Hand-over note, after the visit to a firm that leases observation aircraft to coastguards and naval patrol crews.

They want an unarmed, battery-driven quadcopter with a steerable camera turret, 200 a year. The aircraft pass from ship to ship, are handled by changing crews and come back knocked about.

**Watching**
- Colour and thermal pictures, live, by day and night. Commands and pictures use the ships' 2.4 GHz stations.
- The turret follows a target round without ever having to unwind. Looking ahead, it sees from 20 degrees above the horizon to straight down.
- The picture stays steady in hover.

**Flying**
- 30 minutes in hover with a fifth of the charge left.
- Full thrust of at least 1.75 times the take-off weight, for gusts.

**On board**
- It lands inside a marked deck square of 1.7 m, rotors included.
- It stands on shelves that leave 360 mm of height.
- One person carries it: 12.5 kg at most, with battery.
- The autopilot sets it down at 0.5 m/s on bare steel. Deck fittings up to 15 mm high must pass under the body, also during the landing.
- It lives in salt spray, rain and sun.

**In the crew's hands**
- The battery is changed without tools.
- A broken arm is exchanged on board with hand tools and no soldering, and can't be fitted on the wrong side.
- A switch on the outside makes the motors dead while navigation stays on.
- A fault in the camera or radio supply must not stop the flight controls.

## Design

**What the deck and the air ask**

1. **Load cases.** My first estimate of the mass is 9.6 kg, which the landing loads use. I size the rotors for 11 kg, because the metal structure hasn't been weighed: 27 N each in hover. For the landing at 0.5 m/s I take 8 g, an estimate still to be tested. That adds 260 N at the battery and 190 N for the rest at each of two spar clamps; with the weight it makes about 740 N, or 185 N a foot.

2. **Rotors of 660 mm.** Hover takes 0.85 N m at 2,560 rpm, so 0.85 × 268 rad/s = 228 W each. Four at about 85% efficiency draw 25 A from 43 V. With 1 A for electronics, 18 Ah × 0.8 / 26 A gives 33 minutes. Rotors of 500 mm would need 1.32 times the ideal power and stay up about 25 minutes, which fails. Axes 800 mm apart leave 140 mm between discs and give 1,460 mm over the tips.

**A frame that comes apart at the arms**

3. **An H, not an X.** Two booms run fore and aft, joined by one cross spar through the top of the body. An X needs four arm roots and four hull openings; the H needs two, and lets the hull halves slide out along the spar. No rotor disc passes over the body.

4. **Tubes.** The spar is 40 × 2 mm 6061-T6. In a landing it sees 370 N × 392 mm = 145 N m at the clamp. Over 2,160 mm³ that is 67 MPa, and about 200 MPa locally at the dowel hole, against a yield of about 275. The booms are extruded 6063-T6, 25 mm outside with 1 mm walls. Two flats in the bore stiffen them upward. At the sleeve's end 185 N × 423 mm over 555 mm³ gives 141 MPa, against a minimum yield of 170.

5. **Frequencies.** Hover shakes the frame at 2,560 / 60 = 43 Hz. I estimate pitch and roll modes above 50 Hz, bounce and sway below 37; both are to be tested.

6. **The arm joint.** Each boom passes through a tee, a slit clamp on the spar's turned end. One cross screw and two pinch screws release the boom with both pods. A blind-mate plug inside parts the leads. A key pin runs in the tee's slit, so a boom on the wrong side stops about 32 mm short and its plug can't mate.

**Pods that take the knocks**

7. **Drive.** Outrunners turn the rotors directly. Full thrust is 53 N at 3,600 rpm and 1.7 N m; the motor gives 1.2 N m continuously and 2.0 at its peak. The controllers hold 3,600 rpm and 24 A, below the 25 A of motor, plug and fuse.

8. **Blades.** Each pulls with 1,100 N and turns on a 10 mm steel bush. A disc spring holds it by friction, so a struck blade can swing.

9. **Legs.** A turned leg under each pod gives a stance of about 880 mm each way. Skids would cross the turret's side view.

**A steady eye under the nose**

10. **Place.** A 90 mm ball under the belly would raise the aircraft from 339 to about 429 mm, above the shelf limit. Under the nose it fits beside the body's depth.

11. **Drives.** Gearless motors avoid backlash. Taking 0.4 kg within 45 mm to 120 degrees/s in 0.1 s needs at most 0.017 N m besides friction; the pan motor gives 0.1. A ball of 0.3 kg needs 0.013 against the tilt motor's 0.03; what its two lip seals take of the rest is to be tested. Two 6803 bearings carry pan, two 688 tilt. A slip ring makes pan endless.

12. **Dampers.** Four gel dampers of 2.2 N/mm under 0.71 kg float at 18 Hz and pass about a fifth of a 43 Hz shake. At 8 g they give 6.3 mm; rubber stops act at 6.5.

**Opening it at sea**

13. **Battery.** Three captive thumb screws free the tail cone. The pack slides aft on a tray; the hand on the grip also lifts the catch.

14. **Shells and supply.** The hull halves lie on foam tape and headed inserts that set its squeeze. Three separately fused converters feed autopilot, radio and turret. The safety switch cuts only the motors' returns. Boards are lacquered. Motor leads run inside spar and booms, and the hull's cord and hose are coiled so that the left half slides out with both on.

**How the pieces are made, at 200 aircraft a year**
- Hull halves, nose, tail cone: thermoformed 1.5 mm ASA, openings routed or drilled afterwards.
- Two ring frames (ASA), pod fairings and blades (PA6-GF30): injection-moulded. The pods' ribs and screw wells have 1 degree of draft.
- Band: moulded EPDM.
- Yoke, covers, turret seat, seam strips, root fairings, tray catch: sintered PA12, which allows the yoke's closed cable ducts.
- Chassis, deck, tray, receiver bracket, autopilot plate: laser-cut 5052, with any bends of 1.5 mm radius.
- Spar, booms and pod cores: sawn tube and extrusion, then machined.
- Tees, sleeves, spar ends, legs, bearing parts: turned 6061; seats that must run true are cut in one chucking.
- Clamps, hubs, collar, camera frame, heat plate: milled 6061. Motor plates and hub caps: laser-cut.
- Ball halves: investment-cast A356, which carries off the 4.5 W of cameras and video encoder.
- Bought: motors, controllers, battery, autopilot, radio, cameras, slip ring, bearings, connectors, dampers.

**Assembly and service**
1. Fit receiver and aerial to the band frame; add chassis, deck, distribution board, radio and autopilot.
2. Clamp the spar in; add seam strips and front frame; slide on the hull halves and fairings.
3. Clamp on the booms; fit pod cores, motors, controllers, fairings and legs.
4. Build the turret, hang it in the nose and screw the nose on.
5. Slide in the battery, check balance, close the tail; fit the rotors last.

For service, a hull half slides to the tee with the boom still on, and bares the distribution board on the left or the radio on the right. The heat plate's two screws come out first on the right.

**Check against the brief**
- 200 a year: the processes suit it; tooling not costed.
- Colour, thermal, 2.4 GHz: fitted; range to be tested. The radio has to match the protocol of the ships' stations, which I must still get from the firm.
- Endless pan; tilt 25 up to 110 down: met looking ahead for the middle of the picture. From about 20 up the nose may cut the top of the colour picture, which is to be tested. Looking aft, the belly hides what lies less than about 37 degrees below the horizon from the colour camera, and about 19 from the thermal one. Following a target right round is therefore missed astern: the autopilot must yaw the aircraft with the turret, which has to be worked out, and the firm must be asked whether that will do.
- Steady picture: to be tested. On the way to full throttle, 60 Hz, the rotors pass the frame's pitch and roll modes.
- 30 minutes: 33 calculated; to be flown.
- Thrust: 212 / 108 N = 1.96 against 1.75, met by calculation. It needs 35 V, so a nearly empty pack is to be tested, and it exceeds the motors' continuous torque, so it serves gusts only.
- Deck square: missed. 1,460 mm fits only if it lands in line with the marks and within 120 mm of the middle; turned by 45 degrees it would need about 1,790 mm. Satellite navigation alone can't hold that, so an added image computer must steer the autopilot by the marks in the turret's picture. Its place, supply and program have to be worked out, then tested, above all close to the deck, where the marks leave the picture. Height: 339 mm of 360, met.
- Mass: about 11 kg of the 12.5 allowed, before the stronger spar and the image computer add to it; not shown until it's weighed.
- Landing: missed on a rolling deck, where two feet may take the whole load: the booms would reach 282 MPa and bend. On four feet the spar holds by calculation, but the booms aren't shown to: at 11 kg they come to about 162 MPa of their 170, too near for an estimated 8 g. Legs, pods and joints are to be tested. Thicker booms would lift the bounce toward the rotors' 43 Hz, so they need the same section in an alloy that yields well above 2 × 212 N × 423 mm / 555 mm³ = 323 MPa, such as 7075-T73 with about 385, if it can be drawn with the flats. The spar needs more strength at its dowel hole, which costs mass and shifts the frequencies. Alloy, spar and frequencies have to be worked out together.
- Deck fittings: met by calculation on four feet, to be tested. The belly stands about 50 mm clear; boom and spar bend about 13 mm at 8 g, leaving 37 at 9.6 kg and about 35 at 11 kg. Legs 20 mm shorter would leave only about 15 at 11 kg, which is no margin. If two feet take the whole load, about 20 are left, but only with booms that don't yield.
- Salt, rain, sun: to be tested.
- Battery without tools: met.
- Arm exchange and wrong-side guard: met, though both pods of a side come off together.
- Safety switch: met in the circuit, to be tested. A hand reaches it through the 140 mm between two discs. Live rotors could maim it, so once landed the autopilot also stops the motors at the command of the ship's station, before the hand goes in. It starts them again only after the switch has been off and on, and never within 10 s of either switch being pressed on, which lets the hand out first.
- Supply faults: separate fuses, met in the circuit; to be tested.

The model that follows doesn't yet have the stronger booms and spar, the steering by the marks or the yawing with the turret. I can't release it for use on a ship until all three are in and tested, and the station's motor cut, the start delay and the clearance under the belly are tested too.

design.py (build123d, millimetres) builds the pieces and their assembly, and ends with product, the parts list, where each made piece names the folder of its shop programs. Its other words: bodies: what moves as one, the first standing still; joins: how the copies of a body hold; joints: a tree, each at 0 in the pose drawn; cables: drawn only; order: each copy with the way it comes from, and how far; show: about six seconds of the product at work; limbs: a latch, tab or flap that bends as part of its piece; yearly: how many are made in a year; spec: the ratings, loads, sizes and flows of such a product; drives: what moves each axis; tools: tool points with their payload; balances: it walks, flies, swims or balances. Part 1 of 4:

FILE: design.py
import math
from bisect import bisect
from functools import cache

from build123d import *


# ---------------------------------------------------------------- the aircraft: nose toward +x, feet on z = 0
ARM = 400  # rotor axes stand at +-ARM in x and y
BOOM_Z = 263  # axes of booms and spar; the belly stands 50 above the deck, of which a landing takes 15
SPAR_X = -35
BALL_X, BALL_Z, BALL_R = 146, 111, 45
CORNERS = [(1, -1), (-1, -1), (-1, 1), (1, 1)]  # front right, rear right, rear left, front left
ROTOR_ANGLES = [35, 0, -20, 72]
SIDES = (-1, 1)  # right, left
LEAD_IN = 0.3
CLEAR = {2: 2.2, 2.5: 2.7, 3: 3.4, 4: 4.5}  # clearance holes
RUBBER_GRIP = 0.5  # grommets and foot caps are this much tight, and the grommets that seal the tubes twice as much
PITCH = {2: 0.4, 2.5: 0.45, 3: 0.5, 4: 0.7}
CLINCH = {3: (4.2, 6.3, 1.5), 4: (5.4, 7.9, 2)}  # shank, body and height of the self-clinching nuts

# ---------------------------------------------------------------- fuselage lines (x, z) and (x, half width)
TAIL_TIP, NOSE_TIP = (-396, 190), (206, 204)
SPINE = [TAIL_TIP, (-384, 222), (-357, 252), (-328, 274), (-290, 288), (-237, 298), (-180, 303), (-90, 306), (0, 306), (70, 301), (115, 290), (157, 272), (185, 253), (200, 231), NOSE_TIP]
KEEL = [TAIL_TIP, (-387, 170), (-357, 156), (-299, 130), (-237, 102), (-183, 77), (-131, 60), (-80, 52), (-25, 53), (20, 59), (52, 66), (74, 74), (86, 87), (93, 106), (100, 123), (112, 136), (130, 141), (155, 144), (178, 148), (194, 158), (203, 178), NOSE_TIP]
FLANK = [(TAIL_TIP[0], 0), (-384, 27), (-357, 46), (-292, 76), (-237, 93), (-183, 104), (-130, 110), (-70, 112), (0, 110), (66, 103), (120, 90), (160, 72), (190, 45), (NOSE_TIP[0], 0)]
WATERLINE = [TAIL_TIP, (-357, 203), (-299, 207), (-237, 200), (-183, 190), (-80, 179), (0, 180), (66, 185), (130, 195), NOSE_TIP]  # where it is widest
SKIN = 1.5
PAINT_COAT = 0.16  # primer and paint under screw heads
BOND = 0.15  # glue line
FOAM, FOAM_FITTED, TAPE, WIDE_TAPE = 3, 2, 12, 25  # the sealing tape under every edge of the shells, and its two widths
TAIL_TAPE, NOSE_TAPE = 4, 19  # little of it lies under the tail cone and the nose, so a hand pushes them home
BAND_AFT, BAND_FORE, BAND_PROUD = -195, -179, 0.5
NOSE_SEAM, SEAM_GAP = 66, 0.8
BAND_WEB, BAND_RIM, FRONT_RIM, FRONT_WEB = -209, -167, 52, 78  # the two cup-shaped frames: their rims, and the webs' faces toward the chassis
WEB, WEB_FILLET = 3, 1  # a frame's web and ring
FRAME_OUT = SKIN + FOAM_FITTED  # how far the ring's faces lie below the skin
FRAME_DEEP = FRAME_OUT + WEB
TAIL_SCREW_X, HULL_SCREW_XS, NOSE_SCREW_X = BAND_AFT - 10, (BAND_RIM - 6, FRONT_RIM + 7), NOSE_SEAM + 9
TAIL_SCREW_ANGLES = (-160, 0, 160)  # three captive thumb screws open the battery bay
RING_SCREW_ANGLES, SEAM_SCREW_ANGLE, SEAM_SCREWS = (20, 90, 160), 4, 3  # from the spine to each side; along a seam
INSERT_D, INSERT_HEAD_D, INSERT_HEAD = 4, 7.5, 1.8  # the heads of the shells' inserts stand in the tape, bear the skin and set the squeeze
STRIP_RIB, STRIP_RIB_DEEP, STRIP_TONGUE, STRIP_GAP = 8, 10, 12, 0.4  # the rib of a seam strip runs on under both frames' rims
SPAR_HOLE = 41
FAIRING = [(48, 46, 30), (92, 37, 26), (116, 31, 22.5)]  # y, half length and half height of a root fairing
FAIRING_WALL, FAIRING_HOLLOW_TO = 2.2, 97
SPAR_SEAL_Y, SPAR_CORD, SPAR_GROOVE = 104, 2.5, (44, 3.3)  # the O-ring in it, and its groove's diameter and width
TURRET_HOLE_X, TURRET_HOLE_D = 138, 84  # leaves the ball 5 to sway on its dampers
SWITCH_X, POWER_X, VENT_X, STATIC_X, FITTING_ANGLE = -18, 39, -85, 18, 90  # safety switch, power switch, vent and static port in the left side
SWITCH_D, SWITCH_HEAD_D, SWITCH_DEEP, SWITCH_RAISED, FITTING_D = 16, 20, 30, 5, 12  # the safety switch is raised, red and lit, the power switch flush; vent and port are M12
PANEL_SEAL, PANEL_SEAL_FITTED, SWITCH_SEAL_FITTED, AERIAL_SEAL, AERIAL_SEAL_FITTED = 2, 1.5, 1.6, 1.5, 1.15  # their rubber washers, and the aerial's
AERIAL_X, AERIAL_Z, AERIAL_LONG, AERIAL_D, AERIAL_DROOP = -187, 116, 140, 8, 7
AERIAL_BUSH_D, AERIAL_BUSH_LONG, AERIAL_OUT, AERIAL_STUB = 12, 23, 85, 6
AERIAL_STUB_LONG = 28
AERIAL_IN = AERIAL_OUT - AERIAL_BUSH_LONG

# ---------------------------------------------------------------- chassis
SHEET, BEND_R = 1.5, 1.5
BAY_HALF, RAIL_Z, DECK_Z = 58.5, 121.5, 241  # battery bay's half width, top of its rails, top of the deck
FLANGE, TAB = 18.5, 17  # inward flanges and outward end tabs of the sides
TAB_WIDE, TAB_Y, TAB_ZS = 22, 68.5, (149, 211)
CLAMP_Y = 48  # spar clamps and deck screws
DECK_SCREW_XS = (BAND_RIM + 14, -105, FRONT_RIM - 12)
WINDOW_R = 8
SIDE_WINDOWS = {-1: [(-178, 180, 36, 84), (-110, 180, 76, 84), (7, 158, 114, 40)], 1: [(-178, 180, 36, 84), (-105, 180, 62, 38), (12, 180, 106, 84)]}  # x, z, length, height
DECK_WINDOWS = [(-92, 0, 44, 64), (-35, 0, 40, 56)]
BAY_WINDOW_TOP, BAY_WINDOW_R, BAY_LEAD_IN = 238, 2.5, 2  # the band frame's opening, whose sill is flush with the rails
CABLE_WINDOW = (77, 180, 24, 32)  # y, z, width and height of the webs' side openings
ROOF_WINDOW = (44, 24)  # width and height of their upper opening
BATTERY, BATTERY_X, BATTERY_STRAP = (150, 110, 110), -1.5, (130, 25, 2.5)  # twelve by four 21700 cells, and the pack's handle
DOCK_Z, DOCK, DOCK_NOSE, DOCK_DEEP, DOCK_SCREW_Y = 180, (56, 16, 14), (36, 12), 10, 23.5  # the socket that the pack slides on to; its nose, and how deep that enters
DOCK_RIB_AT, DOCK_RIB_HIGH = 13, 8  # two ribs stiffen the web there
BATTERY_PAD, BATTERY_PAD_Y = (BATTERY[0], 12, 1), 44  # two strips of foam tape hold it on the tray
BUMPER, BUMPER_X, BUMPER_Y = (110, 6, 5), -5, 38  # two foam strips under the deck catch it in a bounce
TRAY_HALF, TRAY_FLANGE, TRAY_LIP, TRAY_GRIP, TRAY_END_WIDE = BAY_HALF - 1, 18, 14, 56, 100  # a channel, with a lip for a nose and a grip aft
TRAY_HAND, TRAY_HAND_Z = (80, 22), 36
TRAY_WINDOWS = [(BATTERY_X, 0, 130, 64), *((-150, side * 31, 90, 18) for side in SIDES)]
TRAY_PLAY = 1.5  # it can be pushed so far past the place where its tooth drops in
TRAY_TAIL = 23  # it stands so far aft of the band frame's web that the tail cone shuts only on a tray that is home
BUFFER, BUFFER_Y = (40, 6, 6), 38  # two foam strips on the front frame, squeezed by a quarter, push the pack back until the tooth bears
CATCH_ROOT_X, CATCH_ROOT, CATCH_STUD_XS, CATCH_STUD = -142.5, 30, (-136, -118), 12  # where its arm begins, its foot, and the studs in the tray
CATCH_WIDE, CATCH_ARM, CATCH_GAP, CATCH_TRIGGER, CATCH_LIFT = 20, 5, 0.5, 14, 11  # the trigger stands out of the grip, whose slot lets it rise so far
CATCH_FREE = 5  # degrees; with 9 N on the trigger the tooth is clear of the sill
TOOTH_DEEP, TOOTH_LAND, TOOTH_RAMP = 4, 2, 30  # behind the sill

# ---------------------------------------------------------------- avionics
PDB, PDB_X, PDB_Z, PDB_POST = (96, 84, 2), -105, 173, 8
PDB_HOLES = [(a * 43, b * 37) for a in SIDES for b in SIDES]
PDB_OUTLETS, PDB_INLET = (-28.5, -9.5, 9.5, 28.5), -13  # the four motor sockets along the board's upper edge, and the battery's on its forward edge
PDB_THROTTLES = [(x, 4.6) for x in (-30, -22, -14, -6)]  # their signal sockets
PDB_PILOT, PDB_SWITCHES, PDB_TURRET, PDB_RADIO = (-43, 23.5), (-42.4, 7), (-4, -37.5), (15, -37.5)  # the other sockets
BOARD_R, BOARD_HOLE = 3, 3.2
RADIO, RADIO_X, RADIO_Z, RADIO_POST, RADIO_EAR = (72, 32, 14), -16, 210, 25, 2
RADIO_HOLES = [(a * 41, b * 10) for a in SIDES for b in SIDES]
HEAT_PLATE, HEAT_PLATE_R, FIN_HIGH, FIN_GAP, FIN_PITCH, FIN_GAPS = (56, 26, 15.5), 5, 5, 3, 5, 4
HEAT_WINDOW = (HEAT_PLATE[0] + 2 * BOND, HEAT_PLATE[1] + 2 * BOND, HEAT_PLATE_R + BOND)  # in the hull
HEAT_SCREWS, HEAT_SEAT = [(-20, 0), (20, 0)], 7
PILOT, PILOT_X, PILOT_PLATE = (38, 46, 22), 24, (48, 80)
PILOT_DAMPERS = [(a * 17, b * 31) for a in SIDES for b in SIDES]
PILOT_BARB = (10, PILOT[1] / 2, 16)  # the barometer's hose goes on here
HOSE_D, HOSE_CLIP, HOSE_CLIP_Z = 3, (14, 10, 1), 229  # a clip on the chassis takes the pull of the hose's coil off the autopilot
HOSE_COIL, CORD_D, CORD_COIL = (10, 4, 7), 4, (13, 5, 5.75)  # radius, pitch and turns: hose and switch cord stretch by 270, and the hull half slides 210 to the tee
PILOT_DAMPER, TURRET_DAMPER = (6, 9, 16), (10, 14, 22)  # ends, belly and height; the autopilot floats at 22 Hz and the turret at 18, under the 43 of the rotors in hover
DAMPER_STUD, DAMPER_TAPPED = 4, 4
RECEIVER_D, RECEIVER_H, RECEIVER_X, RECEIVER_Z, RECEIVER_EAR = 50, 14, -245, 258, 2  # in the tail, where its compass is far from the motor currents
RECEIVER_HOLES = [(0, -30), (0, 30)]
BRACKET_LONG, BRACKET_WIDE, BRACKET_LEG, BRACKET_SCREW_Y, BRACKET_SCREW_Z = 48, 74, 17, 28, 247.5
CONTROLLER, CONTROLLER_Z, CONTROLLER_POST = (64, 40, 1.6), 262, 5
CONTROLLER_HOLES = [(a * 28, b * 16) for a in SIDES for b in SIDES]

# The frame pitches and rolls above 50 Hz and bounces and sways below 37, either side of the rotors' 43 in hover.
SPAR_D, SPAR_WALL, BOOM_D, BOOM_WALL = 40, 2, 25, 1
BOOM_FLATS = 21  # across two flats in a boom's bore, above and below, which stiffen it upward only
SLIP = 0.1  # glue gap between machined faces, on the diameter
BOOM_BORE, GLUE_HOLE, GLUE_HOLE_AT = BOOM_D + 2 * BOND, 2, 28  # round the boom's raw tube the glue is injected, once the screws have located it
SPAR_END_D, SPAR_END_LONG, SPAR_END_CONE, SPAR_END_RIM, TUBE_LEAD_IN = 29.45, 44, 8, 2, 0.5  # a turned end steps the spar down to each tee's clamp
SPAR_SEAT_D, SPAR_SEAT_LONG, SPAR_PIN_AT = 36.4, 24, 12  # it is bonded and pinned in this bore of the tube
SPAR_END_BORES, SPAR_END_LEDGE = (20, 25, 32.8), 2  # through the ledge that its socket lies on, behind that, and under the seat
KEY_D, KEY_LONG, KEY_AT, KEY_PROUD = 3, 6, 11, 2.1  # a pin on its aft side runs in the tee's slit, so a boom goes on its own side only
WAY_D, SPAR_WAY_Y = 14, 16  # cable holes
CLAMP_LONG, CLAMP_WIDE, CLAMP_BOLT, CLAMP_GAP, CLAMP_EAR, CLAMP_ARCH = 66, 14, 28, 1, 7.5, 23
DOWEL_D, DOWEL_LONG, DOWEL_SUNK = 4, 6, 0.2  # one in each cap keeps the spar from turning, and one clocks each of its ends
PIN_GRIP = 0.02  # the seats of the caps' dowels and of the keys, ISO 2338 m6 pins, are reamed this much under size
SLEEVE_D, SLEEVE_LONG, SLEEVE_END_D, SLEEVE_TAPER = 28, 110, 27.2, 25
SLEEVE_COLLAR_D, SLEEVE_COLLAR = 29.6, 2  # stops on the tee
TEE_D, TEE_NOSE, TEE_NOSE_D, TEE_SHOULDER, TEE_LONG, TEE_WAY_D, TEE_SOCKET_D, TEE_SCREW_AT = 39, 23, 12, 30, 72, 18, 29.5, 43
TEE_BAND_D, TEE_BAND, TEE_SLIT, TEE_SLIT_LONG, TEE_SLIT_R = 45, 20, KEY_D + 0.4, 34, 1.5  # a slit clamp, so that a boom comes off with its pods
PINCH_X, PINCH_ZS, PINCH_SEAT = -18.7, (57, 67), 6  # its two screws
ARM_PLUG_D, ARM_PLUG_LONG, ARM_PLUG_NOSE_D, ARM_PLUG_NOSE, ARM_SOCKET_D, ARM_SOCKET_LONG = 22, 12, 18, 8, 24, 18  # the arms' leads part there
ARM_PLUG_FLOAT, ARM_PLUG_GAP = 0.4, 0.5  # the plug's play each way in the tee, and the gap to the socket when both lie on their shoulders
ARM_PLUG_DIMPLE = (3.6, 2.2)  # a screw's tip stands loosely in it, and keeps and clocks the plug

# ---------------------------------------------------------------- pods: origin on the rotor axis at the boom's height, +x away from the spar
CORE_FROM, CORE_TO, BOOM_PAST = -25, 17, 15
CORE_HALF, CORE_LOW, CORE_TOP, CORE_FLANGE_HALF, CORE_FLANGE, CORE_WAY_D = 15.5, -21, 19, 23, 4.5, BOOM_D - 2 * BOOM_WALL
CORE_LOCK_X, BOOM_GROMMET_X, BOOM_GROMMET = -10, 5, 5
PLATE_D, PLATE, PLATE_EYE = 74, 4, 18
PLATE_SCREWS = [(x, b * 19.5) for x in (-18, 10) for b in SIDES]
PHASE_SLOT = (0, -25.5, 12, 6)  # x, y, length and width of the motor leads' slot
POD_LINE, POD_FLOOR, POD_WALL, POD_DRAIN = [(37, CORE_TOP), (35.5, 0), (30, -30), (22, -53)], -59, 2, 10
POD_SCREWS, POD_SEAT, POD_WELL_D, DRAFT = [(13.3, b * 10.5) for b in SIDES], 2.5, 6.4, 1
RIB_Y, RIB_D, RIB_WEB, RIB_FLOOR = 40, 22, 12, -49
LEG_RAKE, LEG_TOP_Z = 13, -72
LEG_D, LEG_TIP_D, SPIGOT_D, SPIGOT_LONG, LEG_SCREW_AT, LEG_SCREW_SEAT = 16, 10, 12, 20, 10, 8.8
SOCKET_D = SPIGOT_D + 0.2
FOOT_D, FOOT_BORE, FOOT_DEEP = LEG_TIP_D, 7, 10
LEG_LONG = round((BOOM_Z + LEG_TOP_Z - FOOT_D / 2) / math.cos(math.radians(LEG_RAKE)), 1)
ESC, ESC_X, ESC_HOLES = (32, 26, 13), -8, [(-12, 9), (12, -9)]
ESC_RPM, ESC_AMPS = 3600, 24  # each speed controller holds its rotor's speed and its motor's current to these, however full the battery

# ---------------------------------------------------------------- motors (7210 outrunners) and rotors
MOTOR_D, MOTOR_H, MOTOR_BASE_D, MOTOR_SHAFT = 84, 31, 62, 8
MOTOR_PCD, PROP_PCD, PROP_SEAT_D = 32, 20, 30  # four M4 in the base, four M3 in the bell
STATOR_D, STATOR_Z, STACK, TEETH, POLES, MAGNET = 72, 11, 10, 24, 28, 3
MOTOR_TUBE_D, MOTOR_BEARING_D, MOTOR_BEARING, MOTOR_BEARING_ZS = 26, 22, 7, (2, 15)  # two 608 bearings
HUB_WIDE, HUB_CAP_WIDE, HUB_ARM, HUB_CAP, PIVOT = 22, 16, 4, 3, 32
PIVOT_HOLE, PIVOT_BUSH_D, WASHER_D = 5.1, 10, 20  # the M5 pivot clamps a steel bush between hub and cap, and this bears the blade's pull of 1,100 N
ROTOR_R, ROOT, ROOT_WIDE, ROOT_LONG, WASHER = 330, 5.7, 28, 12, 0.5
WASHER_BORE, DISC_SPRING, DISC_FREE, DISC_FITTED = 10.2, 0.5, 1.15, 0.8  # a DIN 2093 spring on a shim presses each root between two PTFE washers with 225 N, so it swings at 0.3 N m
BLADE_SHIM_Z = HUB_ARM + ROOT + 2 * WASHER
HUB_HIGH = BLADE_SHIM_Z + WASHER + DISC_FITTED
BLADE_FROM, BLADE_STEP, BLADE_EDGE = 42, 12, 0.7
BLADE = [
    (BLADE_FROM, 25, 4.7, 0, 0), (54, 38, 5, 3, 0), (72, 49, 5, 18, 0.3), (96, 58, 4.3, 23, 0.8), (126, 57, 3.6, 19, 1.5),
    (170, 50, 3.1, 15, 3), (220, 42, 2.6, 12, 5), (270, 33, 2, 10, 7), (306, 25, 1.5, 9, 9), (ROTOR_R, 14, 0.9, 8, 10)]

# ---------------------------------------------------------------- turret, from the ball's centre
DRUM_HALF, DRUM_WALL, DRUM_SCREW_Z, DRUM_SCREW_SEAT, DRUM_POST_Z = 18, 1.5, 40, 3.5, 22.5
DRUM_RIB, POST_SEAT, POST_WELL_D = 2, 4.5, 5
EYE_Z, EYE_D, EYE_X, EYE, EYE_GLUE = 13, 20, 35, 1.5, 0.3  # the two windows
FRAME_HALF, FRAME_CHEEK, FRAME_BACK, FRAME_FRONT, FRAME_PLATE, FRAME_HIGH = 16, 3, -12, 12, 4, 52
CAMERA, CAMERA_SCREW_Y, LENS_TO = 21, 7.5, 32
WEIGHT_D, WEIGHT_LONG, WEIGHT_X, WEIGHT_Y = 10, 4, -39, 10  # balances the drum
INERTIAL_UNIT, INERTIAL_Y, DESICCANT = (26, 21, 7), 2.5, (12, 0, 4)
TILT_UP, TILT_DOWN, STOP_R, STOP_D, STOP_LONG = 25, 110, 33, 3, 8
STOP_DEEP, STOP_PLAY, STOP_BACKING = 2.4, 0.6, 1.5  # the groove that the stop pin runs in, its play all round, and the wall behind it
ARM_IN, ARM_OUT, CROWN_D, CROWN_TOP, COVER = 19, 23, 56, 54, 1.5
DUCT_WIDE, DUCT_Y, DUCT_THICK, DUCT_Z, DUCT_HIGH, DUCT_WELL_D = 6, 21, 2.2, 51, 3, 10  # closed ways for the leads, across the crown and down each arm
DUCT_MOUTH_AT, DUCT_MOUTH = 29.5, 12  # they open under the cheek covers
YOKE_SCREW_SEAT, YOKE_RIM = 4.5, 1.5
COVER_SCREW_X, COVER_SEAT = 28, 2
TRUNNION_FROM, TRUNNION, TRUNNION_BORE, TRUNNION_PCD = 13.5, [(7.98, 2.5), (24, 2), (12, 5.5), (9.97, 8.5), (8, 5)], 5, 18  # diameter, length
PAN_SEAT, TILT_SEAT = 25.99, 15.99  # N7 seats for sealed bearings 6803 and 688
TILT_CUP_FROM, TILT_CUP, TILT_CUP_BORE = 21.3, [(29, 1.7), (44, 2), (29, 8), (20, 5)], [(25.05, 7.2), (23.4, 3), (TILT_SEAT, 5.5), (13.5, 1)]
TILT_SEAL_AT, TILT_SEAL, TILT_LIP, TILT_LIP_GRIP = 20.5, 1, 0.4, 0.2  # each housing clamps a lip seal on a ledge of the yoke
TILT_CUP_PCD, TILT_CUP_TURN, TILT_LEAD_AT, TILT_LEAD_D, TILT_LEAD_WAY = 37, 120, 30, 2.8, 2
CHEEK_PLUG, CHEEK_PLUG_R, CHEEK_PLUG_ANGLE = (8, 10, 3.5), 28.5, 42
TILT_ROTOR_AT, TILT_STACK_AT, TILT_BEARING_AT = 23.5, 24.5, 32
PAN_SHAFT, PAN_SHAFT_BORE, PAN_SHAFT_PCD = [(38, 4), (22.6, 3.5), (20.2, 2), (22.6, 1), (19.5, 0.5), (17, 35), (16.2, 1.1), (17, 3.9)], [(6, 34.5), (13, 16.5)], 31.5
PAN_CUP_FROM, PAN_CUP, PAN_CUP_BORE = 60.5, [(54, 1.5), (49.95, 30)], [(23, 4.5), (PAN_SEAT, 6), (38.4, 5), (40.05, 16)]
PAN_SLIDE, WAVE_WASHER, WAVE_FITTED = 26.02, (25.6, 21.4, 0.3), 1.4  # the upper outer ring slides in the cap; a wave washer, 3.2 high when free, preloads both bearings with 40 N
PAN_CAP_FROM, PAN_CAP, PAN_CAP_BORE, PAN_CAP_PCD = 89, [(40, 3), (49.8, 15)], [(PAN_SLIDE, 6 + WAVE_FITTED), (22, 1), (39.6, 9.6)], 44.6
PAN_LEAD_R, PAN_LEAD_D = 16.5, 4
PAN_FELT = 1.5  # a greased felt ring, squeezed by 0.1, since the motor could not turn an O-ring of this size
PAN_SPACER, PAN_SPACER_ZS = (19.8, 17.1, 4), (70, 86, 95)  # the third lifts the circlip into the cap's wide recess
PAN_SHIM = (24, 17.05, 1)  # under the circlip; its thickness is chosen to fill the stack
PAN_SEAL_Z, PAN_BEARING_ZS, PAN_ROTOR_Z, PAN_STACK_Z, PAN_CLIP_Z, PAN_MAGNET_Z, PAN_BOARD_Z = 62.5, (65, 90), 74, 76, 100, 101, 107
PAN_MAGNET, PAN_SENSOR_R, TILT_MAGNET, TILT_SENSOR_R = (24, 17.04, 5), 15, (14, 10, 3), 9  # each sensor lies beside its ring, in 100 mT outward and 43 mT along the rim
BOARD = 1.6
SLIP_RING_D, SLIP_RING_LONG, SLIP_RING_FLANGE = 12.5, 19.6, 24
SEAT_FROM, SEAT_TO, SEAT_TOP, SEAT_WALL, SEAT_BORE = 93, 188, 58, 2, 72
DIAPHRAGM, DIAPHRAGM_RIM, DIAPHRAGM_SAG = 0.4, 3, 3  # a slack rolling diaphragm between seat and collar shuts the nose, and leaves the dampers free
COLLAR_D, COLLAR_BORE, COLLAR_LOW, COLLAR_EAR, COLLAR_EAR_WIDE = 62, 50, 18, 3, 12
COLLAR_GRIP, COLLAR_RELIEF = 9, 58  # it holds the pan housing at its foot, and is bored wider above
BUMP_STOP, BUMP_TRAVEL = (10, 5), 6.5  # a landing takes 6 of the gel's 17; after this travel two more ears of the collar meet rubber stops
TURRET_DAMPER_PCD, COLLAR_SCREW_ANGLES, COLLAR_SCREW_Z = 88, (160, 200), COLLAR_GRIP / 2 - COLLAR_LOW

UP = (Align.CENTER, Align.CENTER, Align.MIN)
DOWN = (Align.CENTER, Align.CENTER, Align.MAX)


# ================================================================ helpers
def ring(pcd, count, start=0):
    """Places on a pitch circle."""
    return [(pcd / 2 * math.cos(a), pcd / 2 * math.sin(a)) for a in (math.radians(start + 360 * k / count) for k in range(count))]


def facing(origin, way, x_dir=None):
    """A place whose z points along way."""
    return Plane(origin, x_dir=x_dir, z_dir=way).location


def hole(d, depth):
    """A flat-bottomed hole down from the current places."""
    Cylinder(d / 2, depth, align=DOWN, mode=Mode.SUBTRACT)


def tapped(size, depth):
    """A blind thread down from the current places, in a core hole that is three pitches deeper."""
    hole(size, depth)
    hole(size - PITCH[size], depth + 3 * PITCH[size])


def tube(outer, inner, length, z=0):
    with Locations((0, 0, z)):
        Cylinder(outer / 2, length, align=UP)
        Cylinder(inner / 2, length, align=UP, mode=Mode.SUBTRACT)


def stepped(z, steps, way=1):
    """Radius and height along a stepped shaft (way 1) or bore (way -1), with a lead-in on each proud corner; grooves keep square edges."""
    points, grooves = [], [k for k in range(1, len(steps) - 1) if way > 0 and steps[k - 1][0] == steps[k + 1][0] > steps[k][0]]
    for k, (d, length) in enumerate(steps):
        r, edge = d / 2, min(LEAD_IN, length / 3)
        first, last = (not 0 <= n < len(steps) or ((d - steps[n][0]) * way > 1 and n not in grooves) for n in (k - 1, k + 1))
        points += [(r - way * edge, z), (r, z + edge)] if first else [(r, z)]
        z += length
        points += [(r, z - edge), (r - way * edge, z)] if last else [(r, z)]
    return points


def turned(outside, bore):
    with BuildPart() as blank:
        with BuildSketch(Plane.XZ):
            Polygon(*outside, *reversed(bore), align=None)
        revolve()
    return blank.part


@cache
def fair_line(points, turn):
    """Close points and directions along a spline. turn: 1 or -1 if it leaves the tail tip upward or downward, else 0."""
    curve = Edge.make_spline([Vector(*p) for p in points], tangents=[Vector(0, turn), Vector(0, -turn)] if turn else None, scale=False)
    return [(curve @ (k / 800), curve % (k / 800)) for k in range(801)]


@cache
def inset_line(points, turn, inset):
    return [(p.X + turn * inset * t.Y, p.Y - turn * inset * t.X) for p, t in fair_line(points, turn)]


def along(points, x, turn=0, inset=0):
    """The value of a fair line at x."""
    line = inset_line(tuple(points), turn, inset)
    k = min(max(bisect(line, (x,)), 1), len(line) - 1)
    (x0, v0), (x1, v1) = line[k - 1], line[k]
    return v0 + (v1 - v0) * (x - x0) / (x1 - x0)


def skin_point(x, angle, inset=0):
    """A point of the fuselage's oval section, angle degrees from the spine toward the left."""
    top, low, half = along(SPINE, x, 1, inset), along(KEEL, x, -1, inset), along(FLANK, x, 1, inset)
    sin, cos, middle = math.sin(math.radians(angle)), math.cos(math.radians(angle)), (top + low) / 2
    return Vector(x, half * sin, middle + (top - middle) * cos + (along(WATERLINE, x) - middle) * sin ** 2)


def on_skin(x, angle, depth=0):
    """A place on the skin, or depth under it, with z pointing out."""
    normal = (skin_point(x + 1, angle) - skin_point(x - 1, angle)).cross(skin_point(x, angle + 1) - skin_point(x, angle - 1)).normalized()
    return facing(skin_point(x, angle) - normal * depth, normal)


@cache
def skin(aft, fore, inset=0):
    """The solid fuselage between two stations, inset under its skin."""
    aft, fore = max(aft, TAIL_TIP[0] + inset + 0.2), min(fore, NOSE_TIP[0] - inset - 0.1)
    xs = [aft, *(x for x, _ in inset_line(tuple(KEEL), -1, inset) if aft + 0.02 < x < fore - 0.02), fore]
    count = min(max(len(xs) // 6, 3), 32)
    with BuildPart() as fuselage:
        stations = [xs[round(k * (len(xs) - 1) / count)] for k in range(count + 1)]
        sections = [Edge.make_spline([skin_point(x, 180 + 22.5 * k, inset) for k in range(16)], periodic=True, parameters=list(range(17))) for x in stations]
        loft([Face(Wire([section])) for section in sections])
    return fuselage.part


TAIL_SCREWS = [(TAIL_SCREW_X, angle) for angle in TAIL_SCREW_ANGLES]
HULL_AFT_SCREWS, HULL_FORE_SCREWS, NOSE_SCREWS = ([(x, side * angle) for side in SIDES for angle in RING_SCREW_ANGLES] for x in (*HULL_SCREW_XS, NOSE_SCREW_X))
SEAM_PITCH = (HULL_SCREW_XS[1] - HULL_SCREW_XS[0]) / (SEAM_SCREWS + 1)
SPINE_SCREWS, KEEL_SCREWS = (
    [(HULL_SCREW_XS[0] + SEAM_PITCH * (k + 1), side * angle) for side in SIDES for k in range(SEAM_SCREWS)] for angle in (SEAM_SCREW_ANGLE, 180 - SEAM_SCREW_ANGLE))
HULL_SCREWS = HULL_AFT_SCREWS + HULL_FORE_SCREWS + SPINE_SCREWS + KEEL_SCREWS
FITTINGS = [(x, FITTING_ANGLE) for x in (SWITCH_X, POWER_X, VENT_X, STATIC_X)]
FITTING_HOLES = [(FITTINGS[:2], SWITCH_D + 0.25), (FITTINGS[2:], FITTING_D + 0.2)]
HULL_AFT, HULL_FORE = BAND_FORE + SEAM_GAP, NOSE_SEAM - SEAM_GAP
UNDER_SKIN = SKIN + BOND


# ================================================================ fuselage shells and frames
def through_skin(screws, d, depth):
    """Holes square to the skin, down to that depth under it."""
    with Locations(*(on_skin(*screw, -1) for screw in screws)):
        hole(d, depth + 1)


def make_tail_cone():
    with BuildPart() as cone:
        add(skin(TAIL_TIP[0], BAND_AFT - SEAM_GAP))
        add(skin(TAIL_TIP[0], BAND_AFT + 4, SKIN), mode=Mode.SUBTRACT)
        through_skin(TAIL_SCREWS, CLEAR[3], 2 * SKIN)
    return cone.part


def make_nose():
    with BuildPart() as nose:
        add(skin(NOSE_SEAM, NOSE_TIP[0]))
        add(skin(NOSE_SEAM - 4, NOSE_TIP[0], SKIN), mode=Mode.SUBTRACT)
        through_skin(NOSE_SCREWS, CLEAR[3], 2 * SKIN)
        with Locations((TURRET_HOLE_X, 0, BALL_Z + SEAT_TOP)):
            hole(TURRET_HOLE_D, SEAT_TOP)
    return nose.part


def hull_screws(side):
    return [(x, angle) for x, angle in HULL_SCREWS if angle * side > 0]


def hull_half(side):
    """With its screws out, it slides along the spar and lays the boards, fuses and plugs open."""
    with BuildPart() as half:
        add(skin(HULL_AFT, HULL_FORE))
        add(skin(HULL_AFT - 4, HULL_FORE + 4, SKIN), mode=Mode.SUBTRACT)
        split(bisect_by=Plane((0, side * SEAM_GAP / 2, 0), z_dir=(0, side, 0)))
        with Locations(facing((SPAR_X, side * 130, BOOM_Z), (0, side, 0))):
            hole(SPAR_HOLE, 80)
        through_skin(hull_screws(side), CLEAR[3], 2 * SKIN)
    return half.part


def make_hull_right():
    with BuildPart() as half:
        add(hull_half(-1))
        with BuildSketch(Plane.XZ):
            with Locations((RADIO_X, RADIO_Z)):
                RectangleRounded(*HEAT_WINDOW)
        extrude(amount=130, mode=Mode.SUBTRACT)
    return half.part


def make_hull_left():
    with BuildPart() as half:
        add(hull_half(1))
        for places, size in FITTING_HOLES:
            through_skin(places, size, 2 * SKIN)
    return half.part


def frame_hollow(web, rim):
    """The inside of a frame and the openings that both webs have: cable ways and the holes for the chassis."""
    way = 1 if web > rim else -1
    with BuildPart() as hollow:
        add(skin(*sorted((web, rim - way)), FRAME_DEEP))
        fillet(hollow.faces().sort_by_distance((web, 0, PDB_Z))[0].edges(), WEB_FILLET)
        with BuildSketch(Plane.YZ.offset(web)):
            with Locations(*((side * CABLE_WINDOW[0], CABLE_WINDOW[1]) for side in SIDES)):
                RectangleRounded(*CABLE_WINDOW[2:], WINDOW_R)
            with Locations((0, CONTROLLER_Z)):
                SlotOverall(*ROOF_WINDOW)
            with Locations(*((side * TAB_Y, z) for side in SIDES for z in TAB_ZS)):
                Circle(CLEAR[4] / 2)
        extrude(amount=way * WEB)
    return hollow.part


def bay_window(grow=0):
    with BuildSketch() as window:
        with Locations((0, (RAIL_Z + BAY_WINDOW_TOP) / 2)):
            RectangleRounded(2 * (BAY_HALF + grow), BAY_WINDOW_TOP - RAIL_Z + 2 * grow, BAY_WINDOW_R + grow)
    return window.sketch


def band_frame_outside():
    with BuildPart() as outside:
        add(skin(BAND_WEB - WEB, BAND_RIM, FRAME_OUT))
        for deep in (0, BAY_LEAD_IN):
            with BuildSketch(Plane.YZ.offset(BAND_WEB - WEB + deep)):
                add(bay_window(BAY_LEAD_IN - deep))
        loft(ruled=True, mode=Mode.SUBTRACT)
    return outside.part


def band_frame_inside():
    with BuildPart() as hollow:
        add(frame_hollow(BAND_WEB, BAND_RIM))
        with BuildSketch(Plane.YZ.offset(BAND_WEB)):
            add(bay_window())
        extrude(amount=BAY_LEAD_IN - WEB)
        with BuildSketch(Plane.YZ.offset(BAND_WEB)):
            with Locations(*((side * BRACKET_SCREW_Y, BRACKET_SCREW_Z) for side in SIDES)):
                Circle(CLEAR[3] / 2)
        extrude(amount=-WEB)
    return hollow.part


AERIAL_PLACE = facing((AERIAL_X, -AERIAL_OUT, AERIAL_Z), (0, -1, 0), (-1, 0, 0))


def make_band_frame():
    with BuildPart() as frame:
        add(band_frame_outside())
        add(band_frame_inside(), mode=Mode.SUBTRACT)
        through_skin(TAIL_SCREWS + HULL_AFT_SCREWS, INSERT_D, FRAME_DEEP + 1)
        with Locations(AERIAL_PLACE):
            hole(AERIAL_BUSH_D + SLIP, AERIAL_BUSH_LONG + 4)
    return frame.part


def band_outside():
    return skin(BAND_AFT, BAND_FORE, -BAND_PROUD)


def band_inside():
    return skin(BAND_AFT - 1, BAND_FORE + 1, FRAME_OUT - 0.05)


def make_band():
    with BuildPart() as band:
        add(band_outside())
        add(band_inside(), mode=Mode.SUBTRACT)
        with Locations(AERIAL_PLACE):
            hole(AERIAL_BUSH_D, AERIAL_BUSH_LONG)
    return band.part


def make_aerial_bush():
    with BuildPart() as bush:
        tube(AERIAL_BUSH_D, AERIAL_STUB + 0.4, AERIAL_BUSH_LONG)
        chamfer(bush.edges().filter_by(GeomType.CIRCLE), LEAD_IN)
    return bush.part


CONTROLLER_PLACE = facing((FRONT_WEB + WEB + CONTROLLER_POST, 0, CONTROLLER_Z), (1, 0, 0), (0, 1, 0))
DOCK_PLACE = facing((FRONT_WEB + WEB, 0, DOCK_Z), (1, 0, 0), (0, 1, 0))
DOCK_SCREWS = [(side * DOCK_SCREW_Y, 0) for side in SIDES]


def front_frame_outside():
    with BuildPart() as outside:
        add(skin(FRONT_RIM, FRONT_WEB + WEB, FRAME_OUT))
        with Locations(*(CONTROLLER_PLACE * Pos(p) for p in CONTROLLER_HOLES)):
            Cone(4.1, 3.9, CONTROLLER_POST, align=DOWN)
            hole(INSERT_D, CONTROLLER_POST + 1)
        with BuildSketch(Plane(DOCK_PLACE)):
            with Locations((0, -DOCK_RIB_AT), (0, DOCK_RIB_AT)):
                Rectangle(2 * BAY_HALF, 2)
        extrude(amount=DOCK_RIB_HIGH, taper=DRAFT)
    return outside.part


def front_frame_inside():
    with BuildPart() as hollow:
        add(frame_hollow(FRONT_WEB, FRONT_RIM))
        with BuildSketch(Plane(DOCK_PLACE)):
            RectangleRounded(DOCK_NOSE[0] + 2, DOCK_NOSE[1] + 2, 3)
            with Locations(*DOCK_SCREWS):
                Circle(CLEAR[3] / 2)
        extrude(amount=-WEB)
    return hollow.part


def make_front_frame():
    with BuildPart() as frame:
        add(front_frame_outside())
        add(front_frame_inside(), mode=Mode.SUBTRACT)
        through_skin(NOSE_SCREWS + HULL_FORE_SCREWS, INSERT_D, FRAME_DEEP + 1)
    return frame.part


def layer(aft, fore, outer, inner):
    """What lies between two depths under the skin."""
    with BuildPart() as hoop:
        add(skin(aft, fore, outer))
        add(skin(aft - 1, fore + 1, inner), mode=Mode.SUBTRACT)
    return hoop.part


def along_seam(hoop, wide, screws):
    """The run of a layer under the seam that those screws follow."""
    with BuildPart() as run:
        add(hoop)
        with Locations((0, 0, skin_point(*screws[0]).Z)):
            Box(2 * ARM, wide, BOOM_Z / 2, mode=Mode.INTERSECT)
    return run.part


def seam_strip(screws):
    with BuildPart() as strip:
        add(along_seam(layer(BAND_RIM + STRIP_GAP, FRONT_RIM - STRIP_GAP, FRAME_OUT, FRAME_DEEP + 2 * BOND), WIDE_TAPE, screws))
        add(along_seam(layer(BAND_RIM - STRIP_TONGUE, FRONT_RIM + STRIP_TONGUE, FRAME_DEEP + BOND, STRIP_RIB_DEEP), STRIP_RIB, screws))
        through_skin(screws, INSERT_D, FRAME_DEEP + 1)
    return strip.part


def make_spine_strip():
    return seam_strip(SPINE_SCREWS)


def make_keel_strip():
    return seam_strip(KEEL_SCREWS)


def sealing_tape(aft, fore, screws, seam=False):
    """Bought foam tape as it is laid round a frame or along a seam strip, at its free thickness, and punched for the inserts."""
    hoop = layer(aft, fore, FRAME_OUT - FOAM, FRAME_OUT)
    with BuildPart() as tape:
        add(along_seam(hoop, WIDE_TAPE, screws) if seam else hoop)
        through_skin(screws, INSERT_HEAD_D, FRAME_DEEP)
    return tape.part


def fairing_form(inset):
    with BuildPart() as form:
        for y, long, high in FAIRING:
            with BuildSketch(Plane.XZ.offset(-y)):
                with Locations((SPAR_X, BOOM_Z)):
                    Ellipse(long - inset, high - inset)
        loft()
    return form.part


@cache
def make_root_fairing_left():
    with BuildPart() as fairing:
        add(fairing_form(0))
        add(fairing_form(FAIRING_WALL).split(Plane.XZ.offset(-FAIRING_HOLLOW_TO)), mode=Mode.SUBTRACT)
        add(skin(SPAR_X - 50, SPAR_X + 50, -BOND), mode=Mode.SUBTRACT)
        with Locations(facing((SPAR_X, FAIRING[-1][0], BOOM_Z), (0, 1, 0))):
            hole(SPAR_D + 0.5, FAIRING[-1][0])
        with Locations(facing((SPAR_X, SPAR_SEAL_Y, BOOM_Z), (0, 1, 0))):
            Cylinder(SPAR_GROOVE[0] / 2, SPAR_GROOVE[1], mode=Mode.SUBTRACT)
    return fairing.part


def make_root_fairing_right():
    with BuildPart() as fairing:
        add(make_root_fairing_left().mirror(Plane.XZ))
    return fairing.part


# ================================================================ chassis
SPAR_BOLTS = [(SPAR_X + way * CLAMP_BOLT, side * CLAMP_Y) for side in SIDES for way in SIDES]
DECK_SCREWS = [(x, side * CLAMP_Y) for side in SIDES for x in DECK_SCREW_XS]
POSTS = {-1: [(RADIO_X + x, RADIO_Z + z) for x, z in RADIO_HOLES], 1: [(PDB_X + x, PDB_Z + z) for x, z in PDB_HOLES]}
SIDE_LOW, SIDE_TOP = RAIL_Z - SHEET, DECK_Z - SHEET
BEND = BEND_R + SHEET


def windows(rows):
    for x, y, long, wide in rows:
        with Locations((x, y)):
            RectangleRounded(long, wide, WINDOW_R)


def folded(corner, long, high):
    """Sketch of a sheet bent square at its outer corner; its legs run long along x and high along y."""
    align = tuple(Align.MIN if leg > 0 else Align.MAX for leg in (long, high))
    with BuildSketch() as bend:
        with Locations(corner):
            RectangleRounded(4 * abs(long), 4 * abs(high), BEND, align=align)
            with Locations((math.copysign(SHEET, long), math.copysign(SHEET, high))):
                RectangleRounded(4 * abs(long), 4 * abs(high), BEND_R, align=align, mode=Mode.SUBTRACT)
            Rectangle(abs(long), abs(high), align=align, mode=Mode.INTERSECT)
    return bend.sketch


def chassis_side(side):
    outer = side * (BAY_HALF + SHEET)
    with BuildPart() as wall:
        with BuildSketch(Plane.YZ.offset(BAND_WEB + BEND)):
            add(folded((outer, SIDE_LOW), -side * FLANGE, 70))
            add(folded((outer, SIDE_TOP), -side * FLANGE, -70))
        extrude(amount=FRONT_WEB - BAND_WEB - 2 * BEND)
        with BuildSketch(*(Plane.XY.offset(z) for z in TAB_ZS)):
            add(folded((BAND_WEB, side * BAY_HALF), 10, side * TAB))
            add(folded((FRONT_WEB, side * BAY_HALF), -10, side * TAB))
        extrude(amount=TAB_WIDE / 2, both=True)
        with BuildSketch(Plane.XZ):
            windows(SIDE_WINDOWS[side])
            with Locations(*POSTS[side]):
                Circle(CLINCH[3][0] / 2)
        extrude(amount=2 * BAY_HALF, both=True, mode=Mode.SUBTRACT)
        with Locations(*((x, y, SIDE_TOP) for x, y in SPAR_BOLTS + DECK_SCREWS if y * side > 0)):
            hole(CLINCH[4][0], SHEET)
        with Locations(*(facing((FRONT_WEB, side * TAB_Y, z), (1, 0, 0)) for z in TAB_ZS)):
            hole(CLINCH[4][0], FRONT_WEB - BAND_WEB)
    return wall.part


def make_chassis_right():
    return chassis_side(-1)


def make_chassis_left():
    return chassis_side(1)


DECK_OUTLINE = ((BAND_RIM + FRONT_RIM) / 2, 0, FRONT_RIM - BAND_RIM - 2, 2 * BAY_HALF)
DECK_NUTS = [(PILOT_X + x, y) for x, y in PILOT_DAMPERS]


def make_deck():
    with BuildPart() as deck:
        with BuildSketch():
            with Locations(DECK_OUTLINE[:2]):
                RectangleRounded(*DECK_OUTLINE[2:], 3)
            with Locations(*SPAR_BOLTS, *DECK_SCREWS):
                Circle(CLEAR[4] / 2, mode=Mode.SUBTRACT)
            with Locations(*DECK_NUTS):
                Circle(CLINCH[3][0] / 2, mode=Mode.SUBTRACT)
        extrude(amount=SHEET)
        with BuildSketch():
            windows(DECK_WINDOWS)
        extrude(amount=SHEET, mode=Mode.SUBTRACT)
    return deck.part


TRAY_AFT, TRAY_FORE = BAND_WEB - TRAY_TAIL, FRONT_WEB - TRAY_PLAY
CATCH_LOW, CATCH_TOP = SHEET + CATCH_GAP, SHEET + CATCH_GAP + CATCH_ARM  # over the tray's underside
TOOTH_LONG = TOOTH_LAND + (TOOTH_DEEP + CATCH_LOW) / math.tan(math.radians(TOOTH_RAMP))
TRAY_SLOT_X, TRAY_SLOT_WIDE, TRAY_SLOT_TOP = BAND_WEB + math.ceil(TOOTH_LONG) + 2, CATCH_WIDE + 2, CATCH_TOP + CATCH_LIFT  # one slot for tooth and trigger runs up into the grip
CATCH_STUDS = [(x, 0) for x in CATCH_STUD_XS]


def make_battery_tray():
    """Each pack has its own, with a catch."""
    with BuildPart() as tray:
        with BuildSketch(Plane.YZ.offset(TRAY_AFT + BEND)):
            for side in SIDES:
                add(folded((side * TRAY_HALF, 0), -side * 70, TRAY_FLANGE))
        extrude(amount=TRAY_FORE - TRAY_AFT - 2 * BEND)
        with BuildSketch(Plane.XZ):
            add(folded((TRAY_AFT, 0), 10, TRAY_GRIP))
            add(folded((TRAY_FORE, 0), -10, TRAY_LIP))
        extrude(amount=TRAY_END_WIDE / 2, both=True)
        with BuildSketch():
            windows(TRAY_WINDOWS)
            with Locations(*CATCH_STUDS):
                Circle(3 / 2)
        extrude(amount=SHEET, mode=Mode.SUBTRACT)
        with Locations((TRAY_SLOT_X, 0)):
            Box(TRAY_SLOT_X - TRAY_AFT, TRAY_SLOT_WIDE, TRAY_SLOT_TOP, align=(Align.MAX, Align.CENTER, Align.MIN), mode=Mode.SUBTRACT)
        with BuildSketch(Plane.YZ.offset(TRAY_AFT)):
            with Locations((0, TRAY_HAND_Z)):
                SlotOverall(*TRAY_HAND)
        extrude(amount=SHEET, mode=Mode.SUBTRACT)
    return tray.part


def make_tray_catch():
    """A straight springy arm on the tray. Its tooth rides up the bay's sill and drops behind it; the hand that holds the grip lifts the trigger."""
    tip, foot = TRAY_AFT - CATCH_TRIGGER, CATCH_ROOT_X + CATCH_ROOT
    with BuildPart() as catch:
        with BuildSketch(Plane.XZ):
            Polygon((tip, CATCH_TOP), (tip, CATCH_LOW), (BAND_WEB, CATCH_LOW), (BAND_WEB, -TOOTH_DEEP), (BAND_WEB + TOOTH_LAND, -TOOTH_DEEP), (BAND_WEB + TOOTH_LONG, CATCH_LOW),
                    (CATCH_ROOT_X, CATCH_LOW), (CATCH_ROOT_X, SHEET), (foot, SHEET), (foot, CATCH_TOP), align=None)
        extrude(amount=CATCH_WIDE / 2, both=True)
        fillet(catch.edges().filter_by(Axis.Z).group_by(Axis.X)[0], CATCH_ARM)
        with Locations(*((x, y, CATCH_TOP) for x, y in CATCH_STUDS)):
            hole(CLEAR[3], CATCH_TOP)
    return catch.part


BRACKET_SCREWS = [facing((BAND_WEB, side * BRACKET_SCREW_Y, BRACKET_SCREW_Z), (1, 0, 0)) for side in SIDES]


def make_receiver_bracket():
    with BuildPart() as bracket:
        with BuildSketch(Plane.XZ):
            add(folded((BAND_WEB - WEB, RECEIVER_Z), -BRACKET_LONG, -BRACKET_LEG))
        extrude(amount=BRACKET_WIDE / 2, both=True)
        with Locations(*(Pos(RECEIVER_X + x, y, RECEIVER_Z) for x, y in RECEIVER_HOLES), *(place * Pos(0, 0, -WEB) for place in BRACKET_SCREWS)):
            hole(CLINCH[3][0], SHEET)
    return bracket.part


def make_pilot_plate():
    with BuildPart() as plate:
        with BuildSketch():
            RectangleRounded(*PILOT_PLATE, 6)
            with Locations(*PILOT_DAMPERS):
                Circle(CLEAR[3] / 2, mode=Mode.SUBTRACT)
        extrude(amount=SHEET)
    return plate.part


def make_heat_plate():
    """It is bonded into the right hull half, and lies on the radio with heat paste; its two screws come out before that half is slid away."""
    long, wide, high = HEAT_PLATE
    with BuildPart() as plate:
        with BuildSketch():
            RectangleRounded(long, wide, HEAT_PLATE_R)
        extrude(amount=high)
        with Locations((0, 0, high)):
            with GridLocations(0, FIN_PITCH, 1, FIN_GAPS):
                Box(long, FIN_GAP, FIN_HIGH, align=DOWN, mode=Mode.SUBTRACT)
            with Locations(*HEAT_SCREWS):
                hole(CLEAR[3], high)
                hole(8, high - HEAT_SEAT)
    return plate.part


SADDLE_LOW = DECK_Z - BOOM_Z


def make_spar_saddle():
    with BuildPart() as saddle:
        with BuildSketch(Plane.XZ):
            with Locations((0, SADDLE_LOW)):
                Rectangle(CLAMP_LONG, -SADDLE_LOW - CLAMP_GAP / 2, align=(Align.CENTER, Align.MIN))
            Circle(SPAR_D / 2, mode=Mode.SUBTRACT)
        extrude(amount=CLAMP_WIDE / 2, both=True)
        with Locations((-CLAMP_BOLT, 0), (CLAMP_BOLT, 0)):
            hole(CLEAR[4], -SADDLE_LOW)
    return saddle.part

def make_spar_cap():
    with BuildPart() as cap:
        with BuildSketch(Plane.XZ) as section:
            Circle(CLAMP_ARCH)
            Rectangle(CLAMP_LONG, CLAMP_GAP + 2 * CLAMP_EAR)
            fillet(section.vertices().filter_by_position(Axis.X, -CLAMP_ARCH, CLAMP_ARCH), 3.5)
            Circle(SPAR_D / 2, mode=Mode.SUBTRACT)
            with Locations((0, CLAMP_GAP / 2)):
                Rectangle(CLAMP_LONG, CLAMP_ARCH, align=(Align.CENTER, Align.MIN), mode=Mode.INTERSECT)
        extrude(amount=CLAMP_WIDE / 2, both=True)
        with Locations((-CLAMP_BOLT, 0, CLAMP_ARCH), (CLAMP_BOLT, 0, CLAMP_ARCH)):
            hole(CLEAR[4], CLAMP_ARCH)
        with Locations((0, 0, CLAMP_ARCH)):
            hole(DOWEL_D - PIN_GRIP, CLAMP_ARCH)
    return cap.part


# ================================================================ spar, tees and booms
SPAR_TIP, SPAR_END_OUT = ARM - TEE_SHOULDER, SPAR_END_LONG + SPAR_END_CONE + SPAR_END_RIM
SPAR_HALF, BOOM_HALF = SPAR_TIP - SPAR_END_OUT, ARM + BOOM_PAST
PIN_HOLE = 4.1
SPAR_HOLES = [  # mouth, way out, diameter, depth
    *(((-SPAR_D / 2, side * SPAR_WAY_Y, 0), (-1, 0, 0), WAY_D, 6) for side in SIDES),
    *(((0, side * CLAMP_Y, SPAR_D / 2), (0, 0, 1), PIN_HOLE, 6) for side in SIDES),
    *(((-SPAR_D / 2, side * (SPAR_HALF - SPAR_PIN_AT), 0), (-1, 0, 0), PIN_HOLE, 6) for side in SIDES)]
SPAR_END_HOLES = [  # for the key, the tee's screw and the pin
    ((-SPAR_END_D / 2, 0, KEY_AT), (-1, 0, 0), KEY_D - PIN_GRIP, 6), ((SPAR_END_D / 2, 0, TEE_SCREW_AT - TEE_SHOULDER), (1, 0, 0), PIN_HOLE, 6),
    ((-SPAR_SEAT_D / 2, 0, SPAR_END_OUT + SPAR_PIN_AT), (-1, 0, 0), PIN_HOLE, 6)]
BOOM_HOLES = [
    ((SPAR_X, BOOM_D / 2, 0), (0, 1, 0), WAY_D, 6), ((SPAR_X, -BOOM_D / 2, 0), (0, -1, 0), PIN_HOLE, 6),
    *(((end * (ARM + CORE_LOCK_X), 0, BOOM_D / 2), (0, 0, 1), PIN_HOLE, BOOM_D + 2) for end in SIDES)]
SLEEVE_HOLES = [
    ((0, SLEEVE_D / 2, 0), (0, 1, 0), WAY_D, 8), ((0, -SLEEVE_D / 2, 0), (0, -1, 0), PIN_HOLE, 6),
    *(((0, SLEEVE_D / 2, end * GLUE_HOLE_AT), (0, 1, 0), GLUE_HOLE, 3) for end in SIDES)]
SPAR_RIM, BOOM_RIM = ([(d / 2, half - LEAD_IN), (d / 2 - LEAD_IN, half)] for d, half in ((SPAR_D, SPAR_HALF), (BOOM_D, BOOM_HALF)))
SPAR_SEAT, BOOM_SEAT = ([(bore / 2, half - deep), (seat / 2, half - deep), (seat / 2, half - LEAD_IN), (seat / 2 + LEAD_IN, half)] for bore, seat, deep, half in (
    (SPAR_D - 2 * SPAR_WALL, SPAR_SEAT_D, SPAR_SEAT_LONG, SPAR_HALF), (BOOM_FLATS, CORE_WAY_D + SLIP, BOOM_PAST - BOOM_GROMMET_X, BOOM_HALF)))


def drilled(holes):
    for mouth, way, d, depth in holes:
        with Locations(facing(mouth, way)):
            hole(d, depth)


def both_ends(end):
    """A tube's outside or bore, from the radius and place of each corner at one end."""
    return [(r, -at) for r, at in reversed(end)] + end


def make_spar():
    with BuildPart() as spar:
        with BuildSketch():
            Polygon(*both_ends(SPAR_RIM), *reversed(both_ends(SPAR_SEAT)), align=None)
        revolve(axis=Axis.Y)
        drilled(SPAR_HOLES)
    return spar.part


SPAR_SPIGOT = stepped(SPAR_END_OUT, [(SPAR_SEAT_D - SLIP, SPAR_SEAT_LONG - 0.5)])
SPAR_END_TOP, SOCKET_LEDGE = SPAR_SPIGOT[-1][1], ARM_PLUG_GAP + ARM_SOCKET_LONG
SPAR_END_OUTSIDE = [(SPAR_END_D / 2 - TUBE_LEAD_IN, 0), (SPAR_END_D / 2, TUBE_LEAD_IN), (SPAR_END_D / 2, SPAR_END_LONG), (SPAR_D / 2, SPAR_END_OUT - SPAR_END_RIM), (SPAR_D / 2, SPAR_END_OUT),
                    (SPAR_SPIGOT[1][0], SPAR_END_OUT), *SPAR_SPIGOT[2:]]
SPAR_END_BORE = [*stepped(0, [(ARM_SOCKET_D + SLIP, SOCKET_LEDGE), (SPAR_END_BORES[0], SPAR_END_LEDGE), (SPAR_END_BORES[1], SPAR_END_LONG - SOCKET_LEDGE)], -1)[:-2],
                 (SPAR_END_BORES[1] / 2, SPAR_END_LONG + 1), (SPAR_END_BORES[2] / 2, SPAR_END_OUT - 1), (SPAR_END_BORES[2] / 2, SPAR_END_TOP)]


def make_spar_end():
    """Its tip is z = 0, and +x is forward."""
    with BuildPart() as end:
        add(turned(SPAR_END_OUTSIDE, SPAR_END_BORE))
        drilled(SPAR_END_HOLES)
    return end.part


def boom_section():
    with BuildSketch() as section:
        Circle(BOOM_D / 2)
        with BuildSketch(mode=Mode.SUBTRACT):
            Circle(BOOM_D / 2 - BOOM_WALL)
            Rectangle(BOOM_D, BOOM_FLATS, mode=Mode.INTERSECT)
    return section.sketch


def make_boom():
    """An extruded tube, its ends bored round for the grommets."""
    with BuildPart() as boom:
        with BuildSketch(Plane.YZ):
            add(boom_section())
        extrude(amount=BOOM_HALF, both=True)
        with BuildSketch(Plane.YX):
            Polygon(*both_ends(BOOM_RIM), *reversed(both_ends(BOOM_SEAT)), align=None)
        revolve(axis=Axis.X, mode=Mode.INTERSECT)
        drilled(BOOM_HOLES)
    return boom.part


SLEEVE_OUTSIDE = [(SLEEVE_END_D / 2, -SLEEVE_LONG / 2), (SLEEVE_D / 2, SLEEVE_TAPER - SLEEVE_LONG / 2), (SLEEVE_D / 2, TEE_D / 2), (SLEEVE_COLLAR_D / 2, TEE_D / 2),
                  (SLEEVE_COLLAR_D / 2, TEE_D / 2 + SLEEVE_COLLAR), (SLEEVE_D / 2, TEE_D / 2 + 2 * SLEEVE_COLLAR), (SLEEVE_D / 2, SLEEVE_LONG / 2 - SLEEVE_TAPER), (SLEEVE_END_D / 2, SLEEVE_LONG / 2)]
SLEEVE_BORE = stepped(-SLEEVE_LONG / 2, [(BOOM_BORE, SLEEVE_LONG)], -1)


def make_boom_sleeve():
    """Its axis is z."""
    with BuildPart() as sleeve:
        add(turned(SLEEVE_OUTSIDE, SLEEVE_BORE))
        drilled(SLEEVE_HOLES)
    return sleeve.part


TEE_DOME = (TEE_D - TEE_NOSE_D) / 2
TEE_BORE = stepped(0, [(TEE_WAY_D, TEE_SHOULDER - ARM_PLUG_LONG), (ARM_PLUG_D + 2 * ARM_PLUG_FLOAT, ARM_PLUG_LONG), (TEE_SOCKET_D, TEE_LONG - TEE_SHOULDER)], -1)[1:]
TEE_CLAMP = [(TEE_D / 2, TEE_LONG - TEE_BAND - 3), (TEE_BAND_D / 2, TEE_LONG - TEE_BAND), (TEE_BAND_D / 2, TEE_LONG - 1), (TEE_BAND_D / 2 - 1, TEE_LONG)]
PINCH_SCREWS = [facing((PINCH_X, PINCH_SEAT, z), (0, 1, 0)) for z in PINCH_ZS]
TEE_SCREW, PLUG_SCREW = (facing((TEE_D / 2, 0, z), (1, 0, 0)) for z in (TEE_SCREW_AT, TEE_SHOULDER - ARM_PLUG_LONG / 2))


def make_tee():
    """Its socket for the spar points along z; the boom passes along x, and the slit lies aft on both sides of the aircraft."""
    with BuildPart() as tee:
        with BuildSketch(Plane.XZ) as section:
            Polygon((0, -TEE_NOSE), (TEE_D / 2, -TEE_NOSE), *TEE_CLAMP, *reversed(TEE_BORE), (0, LEAD_IN), align=None)
            fillet(section.vertices().group_by(Axis.Y)[0].sort_by(Axis.X)[-1], TEE_DOME)
        revolve()
        Cylinder((SLEEVE_D + SLIP) / 2, TEE_D, rotation=(0, 90, 0), mode=Mode.SUBTRACT)
        drilled([((0, 0, -TEE_NOSE), (0, 0, -1), 4, TEE_NOSE)])
        for place, size in ((TEE_SCREW, 4), (PLUG_SCREW, 3)):
            with Locations(place):
                hole(size, TEE_D / 2)
        with BuildSketch(Plane.YZ):
            with Locations((0, TEE_LONG)):
                RectangleRounded(TEE_SLIT, 2 * TEE_SLIT_LONG, TEE_SLIT_R)
        extrude(amount=-TEE_BAND_D, mode=Mode.SUBTRACT)
        with BuildSketch(Plane.XZ.offset(-PINCH_SEAT)):  # seats for the heads, open outward
            for z in PINCH_ZS:
                SlotCenterPoint((-TEE_BAND_D / 2, z), (PINCH_X, z), 6)
        extrude(amount=-TEE_BAND_D / 2, mode=Mode.SUBTRACT)
        with Locations(*PINCH_SCREWS):
            hole(CLEAR[3], PINCH_SEAT)
            hole(3, TEE_BAND_D / 2)
    return tee.part


# ================================================================ pods and legs
ESC_SCREWS = [(ESC_X + x, y) for x, y in ESC_HOLES]
CORE_SECTION = [(b * y, z, r) for b in (1, -1) for y, z, r in [  # y, z, corner radius
    (CORE_HALF, CORE_LOW, 1), (CORE_HALF, CORE_TOP - CORE_FLANGE, 0.5), (CORE_FLANGE_HALF, CORE_TOP - CORE_FLANGE, 0.5), (CORE_FLANGE_HALF, CORE_TOP, 0.5)][::b]]
